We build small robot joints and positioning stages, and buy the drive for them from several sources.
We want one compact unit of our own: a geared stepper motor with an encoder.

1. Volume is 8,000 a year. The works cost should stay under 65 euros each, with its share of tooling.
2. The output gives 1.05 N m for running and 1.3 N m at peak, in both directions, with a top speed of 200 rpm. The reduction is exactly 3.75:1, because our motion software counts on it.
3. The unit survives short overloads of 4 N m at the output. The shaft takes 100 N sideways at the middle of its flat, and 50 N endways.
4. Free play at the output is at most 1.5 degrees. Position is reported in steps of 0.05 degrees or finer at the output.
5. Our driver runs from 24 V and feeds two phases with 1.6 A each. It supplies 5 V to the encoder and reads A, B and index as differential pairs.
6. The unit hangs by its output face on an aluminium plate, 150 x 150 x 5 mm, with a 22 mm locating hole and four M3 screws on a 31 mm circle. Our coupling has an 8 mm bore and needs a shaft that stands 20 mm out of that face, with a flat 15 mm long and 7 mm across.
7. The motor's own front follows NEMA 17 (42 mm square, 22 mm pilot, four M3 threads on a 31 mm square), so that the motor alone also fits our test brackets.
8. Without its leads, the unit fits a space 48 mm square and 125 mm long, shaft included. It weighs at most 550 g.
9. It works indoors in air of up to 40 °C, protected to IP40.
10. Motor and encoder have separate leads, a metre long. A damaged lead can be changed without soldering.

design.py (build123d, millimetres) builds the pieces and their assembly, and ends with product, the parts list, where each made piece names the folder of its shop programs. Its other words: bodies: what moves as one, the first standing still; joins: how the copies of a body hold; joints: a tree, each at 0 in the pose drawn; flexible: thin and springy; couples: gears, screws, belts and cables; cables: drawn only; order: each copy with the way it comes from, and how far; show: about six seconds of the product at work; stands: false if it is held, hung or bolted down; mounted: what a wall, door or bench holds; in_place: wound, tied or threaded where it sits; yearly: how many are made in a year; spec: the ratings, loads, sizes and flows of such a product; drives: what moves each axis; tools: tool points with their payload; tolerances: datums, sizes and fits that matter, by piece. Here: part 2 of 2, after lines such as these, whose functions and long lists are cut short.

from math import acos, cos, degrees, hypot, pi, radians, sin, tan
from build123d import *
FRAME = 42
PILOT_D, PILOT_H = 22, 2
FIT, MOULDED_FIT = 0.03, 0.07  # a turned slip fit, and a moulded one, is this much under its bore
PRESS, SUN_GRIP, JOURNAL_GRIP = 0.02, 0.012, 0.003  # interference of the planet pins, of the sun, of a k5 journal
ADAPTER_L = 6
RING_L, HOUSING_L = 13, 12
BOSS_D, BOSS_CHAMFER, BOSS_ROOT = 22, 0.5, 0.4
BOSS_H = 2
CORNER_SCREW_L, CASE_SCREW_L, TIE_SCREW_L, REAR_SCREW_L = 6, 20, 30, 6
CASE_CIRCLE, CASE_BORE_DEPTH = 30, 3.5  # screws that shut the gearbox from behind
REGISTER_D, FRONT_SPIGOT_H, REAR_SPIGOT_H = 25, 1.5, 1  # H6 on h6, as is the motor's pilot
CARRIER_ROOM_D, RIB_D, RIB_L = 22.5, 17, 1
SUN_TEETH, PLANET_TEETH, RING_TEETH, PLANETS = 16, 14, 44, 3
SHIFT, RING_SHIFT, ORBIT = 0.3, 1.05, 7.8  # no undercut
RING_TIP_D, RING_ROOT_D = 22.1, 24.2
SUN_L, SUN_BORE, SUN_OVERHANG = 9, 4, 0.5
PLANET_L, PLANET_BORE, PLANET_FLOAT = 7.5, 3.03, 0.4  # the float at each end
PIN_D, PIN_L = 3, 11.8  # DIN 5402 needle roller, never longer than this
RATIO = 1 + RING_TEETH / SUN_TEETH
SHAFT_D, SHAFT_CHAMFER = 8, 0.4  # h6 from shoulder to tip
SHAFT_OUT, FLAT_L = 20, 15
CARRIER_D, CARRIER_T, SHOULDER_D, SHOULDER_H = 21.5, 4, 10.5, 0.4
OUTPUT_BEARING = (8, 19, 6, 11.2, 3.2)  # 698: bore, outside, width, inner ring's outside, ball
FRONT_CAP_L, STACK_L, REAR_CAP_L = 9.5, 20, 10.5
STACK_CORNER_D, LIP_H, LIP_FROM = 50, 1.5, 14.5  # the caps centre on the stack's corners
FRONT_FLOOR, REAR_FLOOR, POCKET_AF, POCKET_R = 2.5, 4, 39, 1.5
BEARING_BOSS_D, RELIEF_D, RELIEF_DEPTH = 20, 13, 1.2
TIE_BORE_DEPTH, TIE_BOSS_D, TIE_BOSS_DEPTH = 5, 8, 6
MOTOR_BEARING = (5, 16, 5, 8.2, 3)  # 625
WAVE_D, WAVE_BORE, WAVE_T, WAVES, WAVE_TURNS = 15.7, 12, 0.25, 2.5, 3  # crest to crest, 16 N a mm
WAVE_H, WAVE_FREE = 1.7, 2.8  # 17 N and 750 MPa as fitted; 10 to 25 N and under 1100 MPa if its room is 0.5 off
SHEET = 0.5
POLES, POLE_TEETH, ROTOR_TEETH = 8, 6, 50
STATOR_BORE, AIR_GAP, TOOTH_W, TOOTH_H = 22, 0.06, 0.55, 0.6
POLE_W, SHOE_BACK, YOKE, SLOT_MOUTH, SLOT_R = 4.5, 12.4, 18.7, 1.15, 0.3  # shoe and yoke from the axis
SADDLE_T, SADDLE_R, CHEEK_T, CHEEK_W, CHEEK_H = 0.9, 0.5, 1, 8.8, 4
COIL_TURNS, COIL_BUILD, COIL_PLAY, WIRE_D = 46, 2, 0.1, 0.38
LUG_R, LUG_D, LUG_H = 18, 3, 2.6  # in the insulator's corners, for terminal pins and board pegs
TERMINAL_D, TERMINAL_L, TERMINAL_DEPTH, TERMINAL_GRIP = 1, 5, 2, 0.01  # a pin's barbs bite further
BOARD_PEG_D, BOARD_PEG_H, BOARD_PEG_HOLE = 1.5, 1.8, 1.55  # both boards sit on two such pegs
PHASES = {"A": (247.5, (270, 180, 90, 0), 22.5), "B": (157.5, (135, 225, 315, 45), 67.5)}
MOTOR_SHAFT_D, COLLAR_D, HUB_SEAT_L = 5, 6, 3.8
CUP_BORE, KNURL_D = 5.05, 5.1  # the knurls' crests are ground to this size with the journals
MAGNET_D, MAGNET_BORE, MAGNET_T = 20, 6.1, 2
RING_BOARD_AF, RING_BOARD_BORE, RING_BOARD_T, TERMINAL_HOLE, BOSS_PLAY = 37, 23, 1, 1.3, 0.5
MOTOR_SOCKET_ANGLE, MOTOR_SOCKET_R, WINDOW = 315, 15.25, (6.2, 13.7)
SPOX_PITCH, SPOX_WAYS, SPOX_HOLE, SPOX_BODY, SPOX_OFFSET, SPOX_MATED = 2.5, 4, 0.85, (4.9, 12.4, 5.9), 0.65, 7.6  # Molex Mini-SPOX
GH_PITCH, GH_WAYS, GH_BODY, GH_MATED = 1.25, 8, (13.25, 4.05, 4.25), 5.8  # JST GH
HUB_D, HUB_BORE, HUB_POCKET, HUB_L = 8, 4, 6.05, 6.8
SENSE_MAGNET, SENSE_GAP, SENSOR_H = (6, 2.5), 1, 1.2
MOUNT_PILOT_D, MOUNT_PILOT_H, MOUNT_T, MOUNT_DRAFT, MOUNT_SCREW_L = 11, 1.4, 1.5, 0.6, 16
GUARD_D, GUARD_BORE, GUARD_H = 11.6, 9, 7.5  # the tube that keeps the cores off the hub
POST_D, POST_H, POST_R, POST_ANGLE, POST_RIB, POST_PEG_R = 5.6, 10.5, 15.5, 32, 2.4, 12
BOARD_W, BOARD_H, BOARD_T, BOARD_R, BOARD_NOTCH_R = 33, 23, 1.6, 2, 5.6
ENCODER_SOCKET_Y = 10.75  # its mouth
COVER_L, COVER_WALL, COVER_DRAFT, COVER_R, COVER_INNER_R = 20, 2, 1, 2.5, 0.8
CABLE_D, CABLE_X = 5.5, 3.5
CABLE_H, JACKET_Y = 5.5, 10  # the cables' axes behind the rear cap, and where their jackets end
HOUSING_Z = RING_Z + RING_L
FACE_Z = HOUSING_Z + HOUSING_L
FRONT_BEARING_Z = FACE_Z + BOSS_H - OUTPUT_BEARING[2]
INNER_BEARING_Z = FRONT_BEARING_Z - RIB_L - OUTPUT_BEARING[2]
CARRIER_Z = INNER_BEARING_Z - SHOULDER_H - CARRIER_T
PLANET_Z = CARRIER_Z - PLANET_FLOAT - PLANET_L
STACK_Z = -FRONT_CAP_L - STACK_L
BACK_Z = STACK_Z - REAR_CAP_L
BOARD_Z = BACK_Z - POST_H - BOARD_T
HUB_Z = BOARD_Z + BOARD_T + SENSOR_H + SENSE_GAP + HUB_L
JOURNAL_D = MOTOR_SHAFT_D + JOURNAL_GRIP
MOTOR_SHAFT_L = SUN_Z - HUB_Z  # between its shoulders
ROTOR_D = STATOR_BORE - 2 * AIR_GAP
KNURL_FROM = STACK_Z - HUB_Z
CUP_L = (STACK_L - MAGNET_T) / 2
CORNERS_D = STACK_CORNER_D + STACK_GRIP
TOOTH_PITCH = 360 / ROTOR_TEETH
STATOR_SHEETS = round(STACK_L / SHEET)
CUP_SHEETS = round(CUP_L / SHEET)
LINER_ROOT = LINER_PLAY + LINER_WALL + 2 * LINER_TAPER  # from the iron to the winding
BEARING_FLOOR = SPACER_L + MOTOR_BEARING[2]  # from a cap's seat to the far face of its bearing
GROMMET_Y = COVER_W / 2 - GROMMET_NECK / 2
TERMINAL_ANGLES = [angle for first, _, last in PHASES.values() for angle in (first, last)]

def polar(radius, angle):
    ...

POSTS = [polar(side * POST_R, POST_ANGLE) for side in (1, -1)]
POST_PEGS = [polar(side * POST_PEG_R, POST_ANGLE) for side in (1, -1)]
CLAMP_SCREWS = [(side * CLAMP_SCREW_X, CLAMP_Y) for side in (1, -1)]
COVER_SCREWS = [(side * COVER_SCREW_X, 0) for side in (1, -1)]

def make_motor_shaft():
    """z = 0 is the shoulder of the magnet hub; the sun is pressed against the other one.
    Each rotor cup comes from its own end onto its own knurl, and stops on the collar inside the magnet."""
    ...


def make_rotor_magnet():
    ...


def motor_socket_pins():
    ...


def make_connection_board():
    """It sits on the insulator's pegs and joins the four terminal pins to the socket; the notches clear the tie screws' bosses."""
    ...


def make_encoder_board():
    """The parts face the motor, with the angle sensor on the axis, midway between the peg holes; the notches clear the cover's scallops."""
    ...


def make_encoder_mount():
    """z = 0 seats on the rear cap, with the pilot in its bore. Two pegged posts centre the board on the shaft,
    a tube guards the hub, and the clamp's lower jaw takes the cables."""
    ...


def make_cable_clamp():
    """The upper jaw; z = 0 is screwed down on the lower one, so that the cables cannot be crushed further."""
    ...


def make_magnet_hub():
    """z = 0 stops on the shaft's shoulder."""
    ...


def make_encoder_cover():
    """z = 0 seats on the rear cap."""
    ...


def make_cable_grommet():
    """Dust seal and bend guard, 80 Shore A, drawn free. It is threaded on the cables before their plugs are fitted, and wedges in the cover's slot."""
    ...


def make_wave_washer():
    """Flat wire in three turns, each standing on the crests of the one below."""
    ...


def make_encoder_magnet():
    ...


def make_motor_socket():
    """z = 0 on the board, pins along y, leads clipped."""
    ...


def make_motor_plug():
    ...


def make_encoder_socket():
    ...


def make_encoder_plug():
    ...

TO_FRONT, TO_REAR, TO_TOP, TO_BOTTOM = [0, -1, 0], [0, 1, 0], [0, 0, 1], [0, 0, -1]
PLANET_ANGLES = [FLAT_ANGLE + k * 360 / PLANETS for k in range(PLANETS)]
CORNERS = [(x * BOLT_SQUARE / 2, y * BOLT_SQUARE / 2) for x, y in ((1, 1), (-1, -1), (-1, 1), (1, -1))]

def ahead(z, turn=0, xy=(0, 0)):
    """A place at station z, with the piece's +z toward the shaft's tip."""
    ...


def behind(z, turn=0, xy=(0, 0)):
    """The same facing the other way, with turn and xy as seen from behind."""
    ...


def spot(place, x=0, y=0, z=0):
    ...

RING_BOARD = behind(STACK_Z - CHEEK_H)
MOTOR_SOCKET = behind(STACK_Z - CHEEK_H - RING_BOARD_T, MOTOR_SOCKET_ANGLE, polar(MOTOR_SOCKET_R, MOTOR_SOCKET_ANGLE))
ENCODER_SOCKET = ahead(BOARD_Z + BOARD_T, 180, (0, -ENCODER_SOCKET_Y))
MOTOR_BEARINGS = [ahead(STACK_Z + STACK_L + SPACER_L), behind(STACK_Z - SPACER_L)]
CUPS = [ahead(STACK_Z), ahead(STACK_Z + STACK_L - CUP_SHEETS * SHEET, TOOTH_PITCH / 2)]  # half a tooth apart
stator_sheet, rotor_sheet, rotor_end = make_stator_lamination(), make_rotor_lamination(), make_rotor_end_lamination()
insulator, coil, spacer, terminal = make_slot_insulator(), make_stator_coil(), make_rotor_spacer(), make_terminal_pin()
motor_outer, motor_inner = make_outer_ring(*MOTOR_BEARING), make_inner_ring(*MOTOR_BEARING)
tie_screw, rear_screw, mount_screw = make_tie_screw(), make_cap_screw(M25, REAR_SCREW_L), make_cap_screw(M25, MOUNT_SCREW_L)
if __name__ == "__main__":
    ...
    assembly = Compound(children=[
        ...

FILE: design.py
        *[place * insulator for place in (ahead(STACK_Z + STACK_L), behind(STACK_Z))],  # Slot insulator
        *[ahead(STACK_Z + STACK_L / 2, k * 360 / POLES) * coil for k in range(POLES)],  # Stator coil
        *[behind(STACK_Z - LUG_H + TERMINAL_DEPTH, 0, polar(LUG_R, a)) * terminal for a in TERMINAL_ANGLES],  # Terminal pin
        *[behind(BACK_Z + TIE_BORE_DEPTH, 0, xy) * tie_screw for xy in CORNERS],  # Tie screw
        ahead(HUB_Z) * make_motor_shaft(),  # Motor shaft-1
        *[cup * Pos(0, 0, k * SHEET) * rotor_sheet for cup in CUPS for k in range(CUP_SHEETS - 1)],  # Rotor lamination
        *[cup * Pos(0, 0, (CUP_SHEETS - 1) * SHEET) * rotor_end for cup in CUPS],  # Rotor end lamination
        ahead(STACK_Z + CUP_SHEETS * SHEET) * make_rotor_magnet(),  # Rotor magnet-1
        *[place * spacer for place in (ahead(STACK_Z + STACK_L), behind(STACK_Z))],  # Rotor spacer
        *[place * motor_outer for place in MOTOR_BEARINGS],  # Motor bearing outer ring
        *[place * motor_inner for place in MOTOR_BEARINGS],  # Motor bearing inner ring
        behind(STACK_Z - BEARING_FLOOR) * make_wave_washer(),  # Wave washer-1
        RING_BOARD * make_connection_board(),  # Connection board-1
        MOTOR_SOCKET * make_motor_socket(),  # Motor socket-1
        MOTOR_SOCKET * make_motor_plug(),  # Motor plug-1
        behind(HUB_Z) * make_magnet_hub(),  # Magnet hub-1
        behind(HUB_Z - HUB_L + SENSE_MAGNET[1]) * make_encoder_magnet(),  # Encoder magnet-1
        behind(BACK_Z) * make_encoder_mount(),  # Encoder mount-1
        behind(BACK_Z - CABLE_H) * make_cable_clamp(),  # Cable clamp-1
        *[behind(BOARD_Z, 0, xy) * mount_screw for xy in CLAMP_SCREWS],  # Clamp screw
        ahead(BOARD_Z, 180) * make_encoder_board(),  # Encoder board-1
        ENCODER_SOCKET * make_encoder_socket(),  # Encoder socket-1
        ENCODER_SOCKET * make_encoder_plug(),  # Encoder plug-1
        *[behind(BOARD_Z, 0, xy) * mount_screw for xy in POSTS],  # Board screw
        behind(BACK_Z, 0, (0, GROMMET_Y)) * make_cable_grommet(),  # Cable grommet-1
        behind(BACK_Z) * make_encoder_cover(),  # Encoder cover-1
        *[behind(BACK_Z - COVER_WALL, 0, xy) * rear_screw for xy in COVER_SCREWS],  # Cover screw
    ])


# ================================================================ Product
def copies(name, count):
    return [f"{name}-{k + 1}" for k in range(count)]


def made(name, material, finish):
    return {name: {"folder": name.lower().replace(" ", "_"), "material": material, "finish": finish}}


def put(names, way, travel):
    return {"put": [names] if isinstance(names, str) else names, "from": way, "travel": travel}


def round_face(d, z, size=None, position=None, angle=45):
    """A band on the round face of that diameter at height z, and the zone about the datum that its axis lies in."""
    return {"at": [*polar(d / 2, angle), z], **({"size": size} if size else {}), **({"position": position} if position else {})}


def flat_face(d, z, place, angle=22.5):
    return {"at": [*polar(d / 2, angle), z], "place": place}


def held(*features, datums=()):
    return {"general": "ISO 2768-mK", "features": list(features), **({"datums": [feature["at"] for feature in datums]} if datums else {})}


def bearing(name, k):
    return [f"{name} outer ring-{k}", f"{name} inner ring-{k}"]


def cable(d, finish, *points):
    return {"d": d, "finish": finish, "through": [["frame", at, way] for at, way in points]}


def passing(place, at, way):
    """A point of a cable and its heading there, both in place's coordinates."""
    return spot(place, *at), spot(Location((0, 0, 0), place.orientation), *way)


def lead(x, *bends):
    """A jacketed cable from behind the clamp, through the grommet and (x, height, slope) points."""
    y = CABLE_H - BACK_Z
    return cable(CABLE_D, "#343436 rubber", *[([x, y, FRAME / 2 + inside], TO_TOP) for inside in (JACKET_Y, GROMMET_Y)],
                 *[([px, y, pz], [cos(radians(a)), 0, sin(radians(a))]) for px, pz, a in bends])


def motor_core(k, colour, across, up):
    """From the jacket round the hub's guard, then over and down into the plug."""
    back, down, bend = behind(BACK_Z), (0, -1, 0), 3.8
    (x, y), top = motor_socket_pins()[k], CHEEK_H + RING_BOARD_T + SPOX_MATED - REAR_CAP_L
    way = Vector(x - CORE_LANE - across, y).normalized()
    return cable(1.2, f"{colour} plastic", passing(back, (CABLE_X + across, JACKET_Y, CABLE_H + up), down), passing(back, (CORE_LANE + across, 0.5, CABLE_H + up), down),
                 passing(back, Vector(x, y, top + bend) - bend * way, way), passing(back, (x, y, top), (0, 0, -1)))


def encoder_core(k, colour):
    """From the jacket round the guard's other side and under the board, then in a slack loop up into the plug."""
    back, down, across, up = behind(BACK_Z), (0, -1, 0), k // 2 - 1.5, k % 2 - 0.5
    x, y, low, high = (k - (GH_WAYS - 1) / 2) * GH_PITCH, GH_BODY[1] - GH_MATED - ENCODER_SOCKET_Y, MOUNT_T + 1.2, POST_H - 2
    lane, bend, part = CORE_LANE - across, (high - low) / 2, 34 + 2 * k
    return cable(0.9, f"{colour} plastic", passing(back, (across - CABLE_X, JACKET_Y, CABLE_H + up), down), passing(back, (-lane, 0, CABLE_H - 1 + up), down),
                 passing(back, (*polar(lane, 180 + part), low + 1 + up), (*polar(1, 270 + part), 0)), passing(back, (x, y - 1, low), down),
                 passing(back, (x, y - 1 - bend, low + bend), (0, 0, 1)), passing(back, (x, y - 1, high), (0, 1, 0)), passing(back, (x, y, high), (0, 1, 0)))


def winding_links(first, poles, last, lift):
    """The wire of one phase between its coils: from the first pin, round the inner cheek of each pole that it skips, to the last pin.
    The coil under the motor socket begins and ends at its inner cheek, clear of the socket's leads."""
    top, middle, cheek = SADDLE_T + COIL_BUILD + WIRE_D / 2, (SHOE_BACK + YOKE) / 2, SHOE_BACK + LINER_ROOT + WIRE_D
    side = lambda a, b: 1 if (b - a) % 360 < 180 else -1
    on = lambda pole, at, way: passing(behind(STACK_Z, pole), at, way)
    tail = lambda pole: cheek if pole == MOTOR_SOCKET_ANGLE else middle
    slant = lambda pole: 0 if pole == MOTOR_SOCKET_ANGLE else 0.4
    links = [cable(WIRE_D, "copper", on(pole, (middle + 1, side(pole, pin) * POLE_W / 2, top), (0, side(pole, pin), 0)),
                   on(pin, (LUG_R, -side(pole, pin) * TERMINAL_D / 2, top), (0.5, side(pole, pin), 0))) for pin, pole in ((first, poles[0]), (last, poles[-1]))]
    for a, b in zip(poles, poles[1:]):
        s = side(a, b)
        links.append(cable(WIRE_D, "copper", on(a, (tail(a), s * POLE_W / 2, top), (-slant(a), s, 0)),
                           *[on(a + s * 360 / POLES, (cheek, end * s * CHEEK_W / 2, top + lift), (0, s, 0)) for end in (-1, 1)],
                           on(b, (tail(b), -s * POLE_W / 2, top), (slant(b), s, 0))))
    return links


CORE_LANE = 8.5  # the cores pass the hub's guard at this radius
STATOR_STACK = copies("Stator lamination", STATOR_SHEETS - 1) + ["Stator end lamination-1"]
ROTOR_CUPS = [copies("Rotor lamination", 2 * CUP_SHEETS - 2)[k * (CUP_SHEETS - 1):(k + 1) * (CUP_SHEETS - 1)] + [f"Rotor end lamination-{k + 1}"] for k in (0, 1)]
COILS = copies("Stator coil", POLES)
TERMINALS = copies("Terminal pin", len(TERMINAL_ANGLES))
MOTOR_CORES = [("black", -0.7, 0.7), ("green", -0.7, -0.7), ("red", 0.7, -0.7), ("blue", 0.7, 0.7)]  # A+, A-, B+, B-
ENCODER_CORES = ["orange", "blue", "brown", "green", "white", "yellow", "black", "red"]  # A-, A+, B-, B+, Z-, Z+, ground, 5 V

# The faces that locate each piece: where it seats, then what centres it
CAP_FACES = flat_face((POCKET_AF + FRAME) / 2, 0, 0, 0), round_face(STACK_CORNER_D, -LIP_H / 3, "JS6")
HOUSING_FACES = flat_face(CASE_CIRCLE, 0, 0), round_face(REGISTER_D, -FRONT_SPIGOT_H / 2, "h6")
RING_FACES = flat_face(CASE_CIRCLE, RING_L, 0), round_face(REGISTER_D, RING_L - FRONT_SPIGOT_H / 2, "H6")
ADAPTER_FACES = flat_face(CASE_CIRCLE, 0, 0), round_face(PILOT_D, PILOT_H / 2, "H6")
CARRIER_FACES = flat_face((SHAFT_D + SHOULDER_D) / 2, CARRIER_T + SHOULDER_H, 0), round_face(SHAFT_D, FRONT_BEARING_Z - CARRIER_Z, "h6")
JOURNAL_FACES = flat_face((KNURL_D + COLLAR_D) / 2, KNURL_FROM + CUP_L, 0), round_face(JOURNAL_D, KNURL_FROM / 2, "js5")
STATOR_FACES = flat_face(FRAME - 2, 0, 0, 0), round_face(CORNERS_D, SHEET / 2, "js5")
CUP_FACES = flat_face(MAGNET_D - 1, 0, 0), round_face(CUP_BORE, SHEET / 2, "JS10")
MOUNT_FACES = flat_face(GUARD_D + MOUNT_T, 0, 0, 270), round_face(MOUNT_PILOT_D - MOULDED_FIT, -MOUNT_PILOT_H / 2, "js11")

product = {
    "name": "Closed-loop stepper gearmotor, NEMA 17, planetary 3.75:1, with encoder",
    "yearly": 8000,
    "pieces": {
        **made("Front housing", "aluminium 6061-T6", "#141817 anodised"),
        **made("Ring gear", "alloy steel 42CrMo4", "blackened steel"),
        **made("Adapter flange", "aluminium 6061-T6", "#141817 anodised"),
        **made("Output shaft", "alloy steel 42CrMo4", "steel"),
        **made("Planet gear", "case-hardening steel 16MnCr5", "steel"),
        **made("Sun gear", "case-hardening steel 16MnCr5", "steel"),
        **made("Separating washer", "spring steel", "steel"),
        **made("Front cap", "aluminium A380", "black paint"),
        **made("Rear cap", "aluminium A380", "black paint"),
        **made("Stator lamination", "electrical steel M400-50A", "blackened steel"),
        **made("Stator end lamination", "electrical steel M400-50A", "blackened steel"),
        **made("Rotor lamination", "electrical steel M400-50A", "steel"),
        **made("Rotor end lamination", "electrical steel M400-50A", "steel"),
        **made("Slot insulator", "PA6-GF30", "white plastic"),
        **made("Motor shaft", "stainless steel 303", "stainless steel"),
        **made("Rotor spacer", "PA6-GF30", "white plastic"),
        **made("Connection board", "FR4", "green plastic"),
        **made("Encoder board", "FR4", "green plastic"),
        **made("Magnet hub", "brass C360", "brass"),
        **made("Encoder mount", "PA6-GF30", "black plastic"),
        **made("Cable clamp", "PA6-GF30", "black plastic"),
        **made("Encoder cover", "PC-ABS", "black plastic"),
        **made("Cable grommet", "rubber NBR", "black rubber"),
        "Output bearing outer ring": {"bought": "BEARING 698", "finish": "steel"},  # shielded, radial clearance MC4 (8 to 13 um)
        "Output bearing inner ring": {"bought": "BEARING 698", "finish": "steel"},
        "Motor bearing outer ring": {"bought": "BEARING 625", "finish": "steel"},  # shielded, radial clearance MC4 (8 to 13 um), for the press on the journal
        "Motor bearing inner ring": {"bought": "BEARING 625", "finish": "steel"},
        "Bearing shim": {"bought": "shim ring 8 x 10 x 0.2", "material": "spring steel", "finish": "steel"},
        "Circlip": {"bought": "circlip DIN 471 8 x 0.8", "material": "spring steel", "finish": "#3b2a2d steel", "flexible": True},
        "Planet pin": {"bought": f"needle roller DIN 5402 {PIN_D} x {PIN_L} G2, hardened and ground", "material": "bearing steel 100Cr6", "finish": "steel"},
        "Gearbox screw": {"bought": f"ISO4762 M3x{CASE_SCREW_L}"},
        "Corner screw": {"bought": f"ISO4762 M3x{CORNER_SCREW_L}", "finish": "#5a5a5c steel"},
        "Tie screw": {"bought": f"ISO7045 M3x{TIE_SCREW_L}"},
        "Board screw": {"bought": f"ISO4762 M2.5x{MOUNT_SCREW_L}"},
        "Clamp screw": {"bought": f"ISO4762 M2.5x{MOUNT_SCREW_L}"},
        "Cover screw": {"bought": f"ISO4762 M2.5x{REAR_SCREW_L}"},
        "Stator coil": {"bought": f"enamelled copper wire {WIRE_D}, {COIL_TURNS} turns, 0.44 ohm, 1.6 A", "material": "copper", "finish": "copper", "grams": 2.9},
        "Terminal pin": {"bought": f"bobbin terminal pin {TERMINAL_D} x {TERMINAL_L}, barbed, tinned, 3 A", "material": "brass C260", "finish": "tin"},
        "Rotor magnet": {"bought": "NdFeB ring magnet 20 x 6.1 x 2 (0/-0.05), axial, N42SH", "finish": "nickel", "grams": 4.3},
        "Wave washer": {"bought": f"wave spring washer {WAVE_BORE} x {WAVE_D} x {WAVE_T}, {WAVE_TURNS} turns crest to crest, free height {WAVE_FREE}",
                        "material": "spring steel", "finish": "blackened steel", "flexible": True},
        "Encoder magnet": {"bought": "NdFeB disc magnet 6 x 2.5, diametral, N35H", "finish": "nickel", "grams": 0.5},
        "Motor socket": {"bought": "Molex Mini-SPOX 5267-04A socket, 4 ways, 3 A, 105 C", "material": "PA6", "finish": "white plastic", "grams": 0.3},
        "Motor plug": {"bought": "Molex Mini-SPOX 5264-04 plug, 4 ways, 3 A, 105 C", "material": "PA6", "finish": "white plastic", "grams": 0.3},
        "Encoder socket": {"bought": "JST SM08B-GHS-TB socket, 8 ways, 1 A", "material": "PA6", "finish": "#e6dcc0 plastic", "grams": 0.2},
        "Encoder plug": {"bought": "JST GHR-08V-S plug, 8 ways, 1 A", "material": "PA6", "finish": "white plastic", "grams": 0.2},
    },
    "bodies": {
        "frame": ["Front housing-1"],
        "output": ["Output shaft-1", "Bearing shim-1", "Circlip-1", *copies("Planet pin", PLANETS), *copies("Output bearing inner ring", 2)],
        **{f"planet {k + 1}": [f"Planet gear-{k + 1}"] for k in range(PLANETS)},
        "rotor": ["Motor shaft-1", *ROTOR_CUPS[0], *ROTOR_CUPS[1], "Rotor magnet-1", *copies("Rotor spacer", 2),
                  *copies("Motor bearing inner ring", 2), "Sun gear-1", "Magnet hub-1", "Encoder magnet-1"],
    },
    "joins": [
        *[[name, "Output shaft-1", "press"] for name in copies("Planet pin", PLANETS)],
        *[[name, "Output shaft-1", "press"] for name in copies("Output bearing inner ring", 2)],  # a light push fit; shoulder, shim and circlip hold them
        *[[name, "Front housing-1", "glue"] for name in copies("Output bearing outer ring", 2)],  # retaining compound, as the warm housing grows from them
        ["Circlip-1", "Output shaft-1", "snap"],
        *[[name, "Motor shaft-1", "press"] for name in ROTOR_CUPS[0] + ROTOR_CUPS[1] + copies("Motor bearing inner ring", 2) + ["Sun gear-1"]],
        ["Rotor magnet-1", ROTOR_CUPS[0][-1], "glue"],
        ["Rotor magnet-1", ROTOR_CUPS[1][0], "glue"],
        ["Magnet hub-1", "Motor shaft-1", "glue"],
        ["Encoder magnet-1", "Magnet hub-1", "glue"],
        *[[name, insulator_copy, "tie"] for name in COILS for insulator_copy in copies("Slot insulator", 2)],
        *[[name, "Slot insulator-2", "press"] for name in TERMINALS],
        *[[name, "Connection board-1", "solder"] for name in TERMINALS + ["Motor socket-1"]],
        ["Connection board-1", "Slot insulator-2", "glue"],  # epoxy on rim and cheeks takes the plug's pull off the pins; a dab of it covers the socket's clipped leads
        ["Encoder socket-1", "Encoder board-1", "solder"],
        ["Motor plug-1", "Motor socket-1", "press"],  # a friction lock
        ["Encoder plug-1", "Encoder socket-1", "press"],  # it also has a latch
    ],
    "joints": [
        {"name": "output", "type": "hinge", "on": "frame", "moves": "output", "at": spot(ahead(FRONT_BEARING_Z)), "axis": TO_FRONT},
        *[{"name": f"planet {k + 1}", "type": "hinge", "on": "output", "moves": f"planet {k + 1}",
           "at": spot(ahead(PLANET_Z + PLANET_L / 2, 0, polar(ORBIT, a))), "axis": TO_FRONT} for k, a in enumerate(PLANET_ANGLES)],
        {"name": "rotor", "type": "hinge", "on": "frame", "moves": "rotor", "at": spot(ahead(STACK_Z + STACK_L / 2)), "axis": TO_FRONT},
    ],
    "couples": [
        *[{"follows": f"planet {k + 1}", "drive": "output", "ratio": -RING_TEETH / PLANET_TEETH, "between": [f"Planet gear-{k + 1}", "Ring gear-1"]}
          for k in range(PLANETS)],
        {"follows": "rotor", "drive": "output", "ratio": RATIO, "between": ["Sun gear-1", "Planet gear-1"]},
    ],
    # 0.35 N m running and 0.44 holding at the rotor, through 3.75:1 at 80%. On 24 V the rated torque lasts to 80 rpm at the output,
    # and about half of it is left at the top speed of 200 rpm. Full current for good needs a bracket like a 150 x 150 x 5 aluminium plate:
    "drives": [{"joint": "output", "by": ["Stator coil-1", "Rotor magnet-1"], "rated": 1.05, "peak": 1.3, "speed": 1200, "brake": False}],
    "tools": [{"on": "Output shaft-1", "at": spot(ahead(FACE_Z + SHAFT_OUT - FLAT_L / 2)), "payload_kg": 10}],  # 100 N across the shaft
    # Motor rail: the host's 24 V chopper driver, 1.6 A a phase, 2.3 A at the crest -> left cable, 4 x 0.34 mm2 -> Mini-SPOX plug, 3 A
    #   -> connection board -> terminal pins -> phases A and B, four coils in series each. The host's stop circuit cuts this rail.
    # Encoder rail: the driver's 5 V, 0.15 A -> right cable, 4 shielded pairs of 0.13 mm2 -> GH plug, 1 A -> encoder board
    #   -> angle sensor and line driver; A, B and index go back to the driver's encoder input as RS-422 pairs. There is no brake.
    # Both cables run on, a metre long, to the driver's terminals; they are drawn cut short
    "cables": [
        lead(-CABLE_X, (-CABLE_X, 47.5, 90), (-0.9, 56.5, 58), (4.5, 63.9, 48), (15.3, 72.6, 34), (23.7, 77.7, 31)),
        lead(CABLE_X, (CABLE_X, 42, 90), (9.3, 55.6, 42), (19.6, 64, 34), (34.7, 72.9, 29), (43.4, 77.7, 29)),
        *[motor_core(k, *core) for k, core in enumerate(MOTOR_CORES)],
        *[encoder_core(k, colour) for k, colour in enumerate(ENCODER_CORES)],
        *[link for k, phase in enumerate(PHASES.values()) for link in winding_links(*phase, (k + 0.2) * WIRE_D * 1.2)],
    ],
    "order": [
        {"group": "wired board", "steps": [{"put": ["Connection board-1"]}, put("Motor socket-1", TO_REAR, 5)]},
        # The stator's bore is honed, and its corners are ground on a mandrel in that bore, before the insulators go in. The winder wraps each
        {"group": "stator", "steps": [
            {"put": STATOR_STACK[:1]}, *[put(name, TO_FRONT, 2) for name in STATOR_STACK[1:]],
            put("Slot insulator-1", TO_FRONT, 15), put("Slot insulator-2", TO_REAR, 15), put(TERMINALS, TO_REAR, 4),
            {"put": COILS, "in_place": "wound"}, put("@wired board", TO_REAR, 5)]},
        *[{"group": name, "steps": [{"put": sheets[:1]}, *[put(sheet, TO_FRONT, 2) for sheet in sheets[1:]]]}
          for name, sheets in zip(("rear cup", "front cup"), ROTOR_CUPS)],
        # A toothed nest holds the front cup half a pitch from the rear one while it is pressed on.
        # Then the teeth of both are ground on the shaft, between its centres, before spacers and bearings go on.
        # The sun is pressed on last, with the shaft's rear end on the anvil, so that no bearing takes the force.
        {"group": "rotor", "steps": [
            {"put": ["Motor shaft-1"]}, put("@rear cup", TO_REAR, 30), put("Rotor magnet-1", TO_FRONT, 40), put("@front cup", TO_FRONT, 40),
            put("Rotor spacer-1", TO_FRONT, 30), put("Rotor spacer-2", TO_REAR, 20),
            put(bearing("Motor bearing", 1), TO_FRONT, 25), put(bearing("Motor bearing", 2), TO_REAR, 15), put("Sun gear-1", TO_FRONT, 10)]},
        # The pins are pressed in until they meet a flat anvil under the carrier. The carrier then lies on an anvil that clears the pins,
        # and a sleeve pushes the inner bearing by its inner ring up to the shoulder.
        {"group": "carrier", "steps": [
            {"put": ["Output shaft-1"]}, put(copies("Planet pin", PLANETS), TO_REAR, 6), put(bearing("Output bearing", 2), TO_FRONT, 36)]},
        # The housing is warmed to 60 C, so that both outer rings slide in freely. With the anvil under the carrier again,
        # a flat sleeve pushes the front bearing by both rings up to the rib.
        # Teeth and pins take 1.5 g of lithium grease. All screws take thread lock, but the cover's have a nylon patch.
        {"group": "gearbox", "steps": [
            {"put": ["Front housing-1"]}, put("@carrier", TO_REAR, 36), put(bearing("Output bearing", 1), TO_FRONT, 26),
            put("Bearing shim-1", TO_FRONT, 20), put("Circlip-1", TO_FRONT, 20),
            put("Ring gear-1", TO_REAR, 14), put(copies("Planet gear", PLANETS), TO_REAR, 12), put("Separating washer-1", TO_REAR, 3),
            put("Adapter flange-1", TO_REAR, 3), put(copies("Gearbox screw", 4), TO_REAR, 25)]},
        {"group": "encoder", "steps": [{"put": ["Encoder board-1"]}, put("Encoder socket-1", TO_FRONT, 3)]},
        # The rotor is magnetised once the motor is shut; the output is turned until the sun meshes.
        {"put": ["Rear cap-1"]}, put("Wave washer-1", TO_FRONT, 12), put("@stator", TO_FRONT, 16), put("@rotor", TO_FRONT, 42),
        put("Front cap-1", TO_FRONT, 28), put(copies("Tie screw", 4), TO_REAR, 38),
        put("@gearbox", TO_FRONT, 17), put(copies("Corner screw", 4), TO_FRONT, 56),
        put("Magnet hub-1", TO_REAR, 5), put("Encoder magnet-1", TO_REAR, 4), put("Encoder mount-1", TO_REAR, 12),
        put("Motor plug-1", TO_REAR, 8), put("Cable grommet-1", TO_REAR, 15), put("Cable clamp-1", TO_REAR, 8), put(copies("Clamp screw", 2), TO_REAR, 18),
        put("@encoder", TO_REAR, 8), put(copies("Board screw", 2), TO_REAR, 18), put("Encoder plug-1", TO_BOTTOM, 15),
        # With phase A powered, a probe on the board's SPI pads reads the field strength, sets 1000 cycles and burns the index to that pole.
        # The driver then learns the sensor's error (up to 1.2 degrees) at the 200 full steps, counted from the index, and takes it off.
        put("Encoder cover-1", TO_REAR, 18), put(copies("Cover screw", 2), TO_REAR, 25),
    ],

    # A position of 0.01 is asked only of faces that are ground or fine-bored in one holding with their datum. With every band at its limit:
    # - Air gap 0.053 at least. The rotor lies 0.044 off at most: register 0.002, seat's place 0.005, seat's play 0.015 when hot,
    #   bearing rings 0.012, stator bore 0.005, rotor teeth 0.005. The sheets' bands hold for the honed stack and for the rotor on its journals.
    # - The sun may lie 0.137 off the carrier's axis (tip clearance 0.125, pin play 0.012) and lies 0.126 off at most: three spigots 0.039, cap 0.015,
    #   adapter, ring and housing 0.010 each, bearing fits 0.022, sun 0.005, pins 0.015. The ring may lie 0.066 off, and lies 0.061.
    # - The planets float 0.8 and the pins clear the washer by 0.5; six lengths take 0.3 of that, and the shaft's end play 0.1.
    # - The output bearings' fits take 0.010 of their clearance at most, and none in the middle of the bands.
    # - The punched rotor sheets grip their knurls by 0.02 to 0.08. The moulded mount's pilot has 0.015 to 0.143 of play.
    # - The sensor lies within 0.25 of the axis: pilot 0.08, pegs 0.06, their play 0.03, holes and chip to the copper 0.08.
    "tolerances": {
        "Front housing": held(HOUSING_FACES[1], round_face(BOSS_D - FIT, HOUSING_L + BOSS_H / 2, "js8", 0.04),
                              *[round_face(OUTPUT_BEARING[1], z - HOUSING_Z + 3, "JS6", 0.02) for z in (FRONT_BEARING_Z, INNER_BEARING_Z)],
                              flat_face(RIB_D + 1, FRONT_BEARING_Z - RIB_L - HOUSING_Z, 0.05), datums=HOUSING_FACES),
        "Ring gear": held(RING_FACES[1], round_face(REGISTER_D, REAR_SPIGOT_H / 2, "H6", 0.02), flat_face(CASE_CIRCLE, 0, 0.05),
                          round_face(RING_TIP_D, RING_L / 2, position=0.02, angle=180 / RING_TEETH), datums=RING_FACES),
        "Adapter flange": held(ADAPTER_FACES[1], round_face(REGISTER_D, ADAPTER_L + REAR_SPIGOT_H / 2, "h6", 0.02), flat_face(CASE_CIRCLE, ADAPTER_L, 0.025),
                               flat_face(PILOT_D, ADAPTER_L + REAR_SPIGOT_H, 0.025), datums=ADAPTER_FACES),
        "Output shaft": held(CARRIER_FACES[1], flat_face(CARRIER_D - 2, 0, 0.05), flat_face(CARRIER_D - 2, CARRIER_T, 0.05),
                             *[{"at": [*polar(ORBIT, k * 360 / PLANETS), CARRIER_T / 2], "d": PIN_D - PRESS, "size": "JS7", "position": 0.03} for k in range(PLANETS)],
                             datums=CARRIER_FACES),
        "Planet gear": held(round_face(PLANET_BORE, PLANET_L / 2, "JS6"), flat_face(PLANET_BORE + 2, PLANET_L, 0.05)),
        "Sun gear": held(round_face(SUN_BORE, SUN_L / 2, "JS5")),
        "Motor shaft": held(JOURNAL_FACES[1], round_face(JOURNAL_D, MOTOR_SHAFT_L - 3, "js5"),
                            round_face(SUN_BORE + SUN_GRIP, MOTOR_SHAFT_L + SUN_L / 2, "js5", 0.01),
                            *[round_face(KNURL_D, KNURL_FROM + z, "js7", 0.01) for z in (CUP_L / 2, STACK_L - CUP_L / 2)], datums=JOURNAL_FACES),
        "Front cap": held(CAP_FACES[1], round_face(MOTOR_BEARING[1], BEARING_FLOOR - 2, "H6", 0.01), flat_face(RELIEF_D + 2, BEARING_FLOOR, 0.05),
                          round_face(PILOT_D, FRONT_CAP_L + PILOT_H / 2, "h6", 0.02), datums=CAP_FACES),
        "Rear cap": held(CAP_FACES[1], round_face(MOTOR_BEARING[1], BEARING_FLOOR - 2, "H6", 0.01), flat_face(RELIEF_D + 2, BEARING_FLOOR + WAVE_H, 0.05),
                         round_face(MOUNT_PILOT_D, REAR_CAP_L - MOUNT_PILOT_H / 2, "H7", 0.02), datums=CAP_FACES),
        **{sheet: held(STATOR_FACES[1], round_face(STATOR_BORE, SHEET / 2, "JS6", 0.01, TOOTH_PITCH / 2), datums=STATOR_FACES)
           for sheet in ("Stator lamination", "Stator end lamination")},
        **{sheet: held(CUP_FACES[1], round_face(ROTOR_D, SHEET / 2, "js6", 0.01, 0), datums=CUP_FACES) for sheet in ("Rotor lamination", "Rotor end lamination")},
        "Encoder mount": held(MOUNT_FACES[1], *[{"at": [x, y, POST_H + BOARD_T / 2], "d": BOARD_PEG_D, "position": 0.12} for x, y in POST_PEGS], datums=MOUNT_FACES),
    },
    "show": [
        {"move": {"output": 90}, "seconds": 1}, {"move": {"output": 180}, "seconds": 1},
        {"move": {"output": 540}, "seconds": 2, "steady": True}, {"move": {"output": 0}, "seconds": 2},
    ],
    "stands": False,
    "mounted": ["Front housing-1"],
    "spec": {
        "grams": 480,
        "size": [FRAME, FACE_Z + SHAFT_OUT - BACK_Z + COVER_L, None],
        "volts": 24, "watts": 36, "ip": 40,  # the supply that its driver needs; the coils lose 9 W
        "mates": [["Front housing-1", "PCD 31"], ["Front cap-1", "NEMA 17"]],
        "loads": [{"joint": "output", "newton_metres": 4},
                  {"on": "Output shaft-1", "newtons": 100, "way": [0, 0, -1], "at": spot(ahead(FACE_Z + SHAFT_OUT - FLAT_L / 2))},
                  {"on": "Output shaft-1", "newtons": 50, "way": TO_REAR, "at": spot(ahead(FACE_Z + SHAFT_OUT))}],
    },
}
